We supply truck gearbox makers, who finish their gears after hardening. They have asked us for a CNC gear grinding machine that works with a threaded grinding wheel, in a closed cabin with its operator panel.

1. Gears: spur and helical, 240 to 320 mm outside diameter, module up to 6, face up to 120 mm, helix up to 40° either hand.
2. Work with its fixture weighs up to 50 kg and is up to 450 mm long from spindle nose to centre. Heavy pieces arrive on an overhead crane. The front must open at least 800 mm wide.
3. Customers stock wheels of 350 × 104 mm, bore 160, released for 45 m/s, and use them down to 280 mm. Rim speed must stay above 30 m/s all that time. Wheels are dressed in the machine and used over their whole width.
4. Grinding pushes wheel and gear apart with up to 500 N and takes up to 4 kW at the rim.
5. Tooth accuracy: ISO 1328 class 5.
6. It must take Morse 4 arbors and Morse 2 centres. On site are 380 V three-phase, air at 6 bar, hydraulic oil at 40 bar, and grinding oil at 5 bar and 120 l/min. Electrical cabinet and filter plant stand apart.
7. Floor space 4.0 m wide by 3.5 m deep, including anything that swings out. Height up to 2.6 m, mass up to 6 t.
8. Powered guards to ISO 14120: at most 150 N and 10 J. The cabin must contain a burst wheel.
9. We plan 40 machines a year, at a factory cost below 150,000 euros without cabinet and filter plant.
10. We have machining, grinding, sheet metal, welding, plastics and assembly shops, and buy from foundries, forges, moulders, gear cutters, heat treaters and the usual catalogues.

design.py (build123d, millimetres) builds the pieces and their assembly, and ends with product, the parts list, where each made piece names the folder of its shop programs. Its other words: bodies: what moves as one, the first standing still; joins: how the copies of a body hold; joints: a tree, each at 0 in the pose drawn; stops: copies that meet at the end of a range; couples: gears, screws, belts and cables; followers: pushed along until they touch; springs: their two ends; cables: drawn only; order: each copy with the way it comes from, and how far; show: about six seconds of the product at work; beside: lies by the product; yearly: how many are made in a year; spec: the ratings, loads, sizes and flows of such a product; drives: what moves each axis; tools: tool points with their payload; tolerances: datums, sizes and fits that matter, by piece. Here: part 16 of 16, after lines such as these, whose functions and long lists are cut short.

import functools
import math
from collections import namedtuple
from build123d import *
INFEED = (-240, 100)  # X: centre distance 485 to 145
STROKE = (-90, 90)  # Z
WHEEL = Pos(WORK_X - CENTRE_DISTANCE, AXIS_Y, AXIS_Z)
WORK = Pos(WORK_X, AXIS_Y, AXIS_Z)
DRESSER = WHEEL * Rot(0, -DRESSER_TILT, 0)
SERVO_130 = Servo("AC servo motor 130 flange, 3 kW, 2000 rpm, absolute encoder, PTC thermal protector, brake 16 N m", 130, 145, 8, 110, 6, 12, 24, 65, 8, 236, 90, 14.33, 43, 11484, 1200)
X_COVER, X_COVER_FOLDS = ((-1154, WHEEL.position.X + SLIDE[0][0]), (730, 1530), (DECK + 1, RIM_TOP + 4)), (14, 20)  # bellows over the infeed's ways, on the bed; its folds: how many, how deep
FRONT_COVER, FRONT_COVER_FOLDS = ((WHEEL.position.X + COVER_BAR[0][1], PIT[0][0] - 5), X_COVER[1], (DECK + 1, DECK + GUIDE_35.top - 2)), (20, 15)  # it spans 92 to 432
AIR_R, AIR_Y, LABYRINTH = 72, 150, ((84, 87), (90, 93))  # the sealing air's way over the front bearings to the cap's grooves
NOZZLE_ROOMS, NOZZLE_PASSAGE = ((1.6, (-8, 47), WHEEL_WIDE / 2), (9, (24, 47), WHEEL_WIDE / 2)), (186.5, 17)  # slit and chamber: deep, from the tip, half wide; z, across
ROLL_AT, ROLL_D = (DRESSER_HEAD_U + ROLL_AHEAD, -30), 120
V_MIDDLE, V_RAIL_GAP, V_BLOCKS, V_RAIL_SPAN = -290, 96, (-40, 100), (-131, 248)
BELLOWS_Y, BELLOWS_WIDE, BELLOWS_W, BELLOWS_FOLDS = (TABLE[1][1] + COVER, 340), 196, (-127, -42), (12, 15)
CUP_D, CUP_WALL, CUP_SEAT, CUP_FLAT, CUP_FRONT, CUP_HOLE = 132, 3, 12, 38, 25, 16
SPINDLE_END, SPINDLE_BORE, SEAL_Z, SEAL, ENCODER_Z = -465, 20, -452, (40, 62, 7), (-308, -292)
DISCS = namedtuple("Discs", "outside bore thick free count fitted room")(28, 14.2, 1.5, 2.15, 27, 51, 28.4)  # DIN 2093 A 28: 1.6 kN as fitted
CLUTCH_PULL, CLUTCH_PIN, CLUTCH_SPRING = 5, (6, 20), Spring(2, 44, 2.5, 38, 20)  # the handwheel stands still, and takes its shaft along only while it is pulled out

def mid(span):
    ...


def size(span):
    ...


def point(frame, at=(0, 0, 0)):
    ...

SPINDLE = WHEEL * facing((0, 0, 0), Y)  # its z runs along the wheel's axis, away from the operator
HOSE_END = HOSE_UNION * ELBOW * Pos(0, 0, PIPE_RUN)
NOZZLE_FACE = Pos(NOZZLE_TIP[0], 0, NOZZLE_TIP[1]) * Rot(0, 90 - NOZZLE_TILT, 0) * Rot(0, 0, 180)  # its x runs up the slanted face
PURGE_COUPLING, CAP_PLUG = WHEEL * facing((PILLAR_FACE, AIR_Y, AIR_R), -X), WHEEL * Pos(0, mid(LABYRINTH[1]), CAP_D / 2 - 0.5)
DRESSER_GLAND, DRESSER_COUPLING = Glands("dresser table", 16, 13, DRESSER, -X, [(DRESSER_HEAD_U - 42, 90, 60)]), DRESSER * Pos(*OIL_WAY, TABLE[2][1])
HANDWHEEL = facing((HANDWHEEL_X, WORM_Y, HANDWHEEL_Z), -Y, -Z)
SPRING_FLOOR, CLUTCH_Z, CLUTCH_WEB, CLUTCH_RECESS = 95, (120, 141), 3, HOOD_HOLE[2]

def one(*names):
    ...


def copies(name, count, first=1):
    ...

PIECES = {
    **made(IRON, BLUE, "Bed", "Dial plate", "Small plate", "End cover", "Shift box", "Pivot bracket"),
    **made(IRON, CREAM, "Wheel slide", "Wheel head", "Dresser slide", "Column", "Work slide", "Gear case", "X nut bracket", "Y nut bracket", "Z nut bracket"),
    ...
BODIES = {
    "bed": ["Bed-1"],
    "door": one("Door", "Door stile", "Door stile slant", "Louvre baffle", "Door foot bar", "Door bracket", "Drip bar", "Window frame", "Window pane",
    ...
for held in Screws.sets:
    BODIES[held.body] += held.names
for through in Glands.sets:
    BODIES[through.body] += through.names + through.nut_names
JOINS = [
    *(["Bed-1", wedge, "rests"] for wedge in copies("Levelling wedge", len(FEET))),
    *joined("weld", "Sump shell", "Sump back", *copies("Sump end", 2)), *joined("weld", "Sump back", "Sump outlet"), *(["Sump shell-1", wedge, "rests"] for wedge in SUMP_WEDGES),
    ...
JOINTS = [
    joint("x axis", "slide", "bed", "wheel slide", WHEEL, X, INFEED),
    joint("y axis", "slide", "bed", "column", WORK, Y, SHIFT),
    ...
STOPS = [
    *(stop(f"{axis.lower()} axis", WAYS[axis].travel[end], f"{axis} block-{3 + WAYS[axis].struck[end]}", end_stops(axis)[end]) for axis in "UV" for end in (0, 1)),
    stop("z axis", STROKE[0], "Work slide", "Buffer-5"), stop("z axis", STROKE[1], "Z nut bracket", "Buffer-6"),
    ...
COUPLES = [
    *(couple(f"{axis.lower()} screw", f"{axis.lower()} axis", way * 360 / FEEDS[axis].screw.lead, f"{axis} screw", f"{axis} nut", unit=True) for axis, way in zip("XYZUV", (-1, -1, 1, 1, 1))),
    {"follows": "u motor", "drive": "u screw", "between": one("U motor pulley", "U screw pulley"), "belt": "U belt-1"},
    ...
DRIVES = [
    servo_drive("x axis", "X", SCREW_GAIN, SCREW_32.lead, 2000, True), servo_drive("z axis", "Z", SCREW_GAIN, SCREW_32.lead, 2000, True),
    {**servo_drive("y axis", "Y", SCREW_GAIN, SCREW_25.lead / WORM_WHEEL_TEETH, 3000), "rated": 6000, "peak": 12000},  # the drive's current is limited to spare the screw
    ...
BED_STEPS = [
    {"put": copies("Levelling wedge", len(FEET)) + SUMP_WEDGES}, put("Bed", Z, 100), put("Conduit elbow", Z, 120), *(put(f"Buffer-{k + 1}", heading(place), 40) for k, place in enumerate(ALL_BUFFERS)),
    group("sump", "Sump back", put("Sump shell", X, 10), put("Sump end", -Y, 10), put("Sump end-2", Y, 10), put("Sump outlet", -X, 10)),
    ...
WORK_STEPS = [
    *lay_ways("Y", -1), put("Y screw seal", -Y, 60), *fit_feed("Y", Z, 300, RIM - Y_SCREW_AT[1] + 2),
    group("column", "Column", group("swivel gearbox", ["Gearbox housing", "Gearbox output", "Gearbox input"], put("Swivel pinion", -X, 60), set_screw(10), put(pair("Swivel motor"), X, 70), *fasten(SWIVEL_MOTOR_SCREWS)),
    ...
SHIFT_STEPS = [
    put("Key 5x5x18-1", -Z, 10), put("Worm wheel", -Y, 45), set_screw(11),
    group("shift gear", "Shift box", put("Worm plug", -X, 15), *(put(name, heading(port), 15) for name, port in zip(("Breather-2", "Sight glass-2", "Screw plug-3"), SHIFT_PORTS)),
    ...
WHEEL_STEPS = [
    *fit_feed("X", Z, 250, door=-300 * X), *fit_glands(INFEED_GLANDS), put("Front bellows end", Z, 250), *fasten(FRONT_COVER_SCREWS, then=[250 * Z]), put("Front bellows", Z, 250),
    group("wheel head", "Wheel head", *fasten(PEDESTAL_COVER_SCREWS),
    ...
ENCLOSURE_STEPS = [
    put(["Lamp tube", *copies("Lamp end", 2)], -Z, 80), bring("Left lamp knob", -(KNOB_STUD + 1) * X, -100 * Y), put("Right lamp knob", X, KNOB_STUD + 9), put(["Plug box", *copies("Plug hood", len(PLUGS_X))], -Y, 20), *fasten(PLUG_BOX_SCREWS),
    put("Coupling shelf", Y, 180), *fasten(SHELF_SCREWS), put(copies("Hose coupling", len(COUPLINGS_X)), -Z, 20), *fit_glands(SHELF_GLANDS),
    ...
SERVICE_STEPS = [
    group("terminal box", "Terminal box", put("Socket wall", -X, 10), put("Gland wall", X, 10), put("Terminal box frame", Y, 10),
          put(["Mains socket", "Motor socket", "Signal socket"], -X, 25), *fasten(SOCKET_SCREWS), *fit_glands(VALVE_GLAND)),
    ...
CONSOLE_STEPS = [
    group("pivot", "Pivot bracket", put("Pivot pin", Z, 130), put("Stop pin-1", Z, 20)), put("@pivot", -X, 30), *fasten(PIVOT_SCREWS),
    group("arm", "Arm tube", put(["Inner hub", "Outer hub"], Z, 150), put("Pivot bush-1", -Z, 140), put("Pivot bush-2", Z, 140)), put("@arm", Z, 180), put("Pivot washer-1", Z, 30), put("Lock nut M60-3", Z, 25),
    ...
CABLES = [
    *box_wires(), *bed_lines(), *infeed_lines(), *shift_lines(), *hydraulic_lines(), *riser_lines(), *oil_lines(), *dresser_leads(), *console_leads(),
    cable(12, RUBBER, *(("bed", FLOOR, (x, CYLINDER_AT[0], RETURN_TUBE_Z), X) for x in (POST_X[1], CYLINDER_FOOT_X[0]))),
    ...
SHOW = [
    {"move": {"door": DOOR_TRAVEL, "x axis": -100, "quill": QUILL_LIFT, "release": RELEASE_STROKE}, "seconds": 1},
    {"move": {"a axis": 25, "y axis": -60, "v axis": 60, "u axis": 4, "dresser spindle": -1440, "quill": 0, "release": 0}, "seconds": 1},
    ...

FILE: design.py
product = {
    "name": "CNC gear grinding machine",
    "yearly": 40,
    "pieces": PIECES,
    "bodies": BODIES,
    "joins": JOINS,
    "joints": JOINTS,
    "stops": STOPS,
    "couples": COUPLES,
    "followers": [{"joint": "collet", "between": one("Drawbar", "Release piston"), "toward": -1}],
    "drives": DRIVES,
    "tools": [{"on": "Work spindle-1", "at": point(WORK), "payload_kg": 60}],
    "springs": [{"copy": "Bellows-1", "from": ["dresser table", point(DRESSER, (V_MIDDLE, BELLOWS_Y[0], mid(BELLOWS_W)))], "to": ["dresser slide", point(DRESSER, (V_MIDDLE, BELLOWS_Y[1], mid(BELLOWS_W)))]},
                {"copy": "Infeed bellows-1", "from": ["bed", [X_COVER[0][0], *map(mid, X_COVER[1:])]], "to": ["wheel slide", [X_COVER[0][1], *map(mid, X_COVER[1:])]]},
                {"copy": "Handwheel spring-1", "from": ["handwheel", point(HANDWHEEL, (0, 0, SPRING_FLOOR))], "to": ["bed", point(HANDWHEEL, (0, 0, SPRING_FLOOR + CLUTCH_SPRING.fitted))]},
                {"copy": "Front bellows-1", "from": ["wheel slide", [FRONT_COVER[0][0], *map(mid, FRONT_COVER[1:])]], "to": ["bed", [FRONT_COVER[0][1], *map(mid, FRONT_COVER[1:])]]},
                {"copy": "Disc springs-1", "from": ["collet", point(WORK, (0, 0, SPINDLE_END))], "to": ["work spindle", point(WORK, (0, 0, SPINDLE_END + DISCS.fitted))]}],
    "beside": ["Pendant-1"],
    "tolerances": {"together": [["Bed", "Shift box"], ["Balancer bracket", "Balancer link"]]},
    "cables": CABLES,
    "order": BED_STEPS + WORK_STEPS + SHIFT_STEPS + WHEEL_STEPS + SERVICE_STEPS + ENCLOSURE_STEPS + CONSOLE_STEPS,
    "show": SHOW,
    "spec": {
        "size": [2990, 2950, 2280],
        "grams": 5_000_000,
        "volts": 380,
        "watts": 21000,
        "mates": [["Wheel spindle-1", "A2-5 nose"], ["Work spindle-1", "MT4 socket"], ["Quill-1", "MT2 socket"]],
        "work": [{"drive": "x screw", "by": "motor", "out": "x axis", "travel": size(INFEED), "newtons": 2000, "rated": 1000 * SERVO_130.torque},
                 {"drive": "z screw", "by": "motor", "out": "z axis", "travel": size(STROKE), "newtons": 2000, "rated": 1000 * SERVO_130.torque}],
        "flows": [{"of": "grinding oil", "bar": 5, "in": point(HOSE_END, (0, 0, 80)), "out": point(WHEEL * NOZZLE_FACE, (5, 0, -NOZZLE_ROOMS[0][0] / 2)), "bore": 1.5},
                  {"of": "grinding oil", "bar": 5, "in": point(DRESSER_COUPLING, (0, 0, 50)), "out": point(DRESSER, (ROLL_AT[0] - CUP_D / 2 - 3, ROLL_AT[1], 0)), "bore": 4},
                  {"of": "air", "bar": 1, "in": point(PURGE_COUPLING, (0, 0, 50)), "out": point(SPINDLE, (0, 51, mid(LABYRINTH[1]))), "bore": 2}],
        "loads": [{"on": "Arbor-1", "newtons": 600, "way": [1, 0, 0], "at": point(WORK)}, {"on": "Wheel flange-1", "newtons": 600, "way": [-1, 0, 0], "at": point(WHEEL)},
                  *({"in": name, "bar": 40} for name in one("Quill cylinder", "Release cylinder", *copies("Clamp cylinder", 2)))],
    },
}
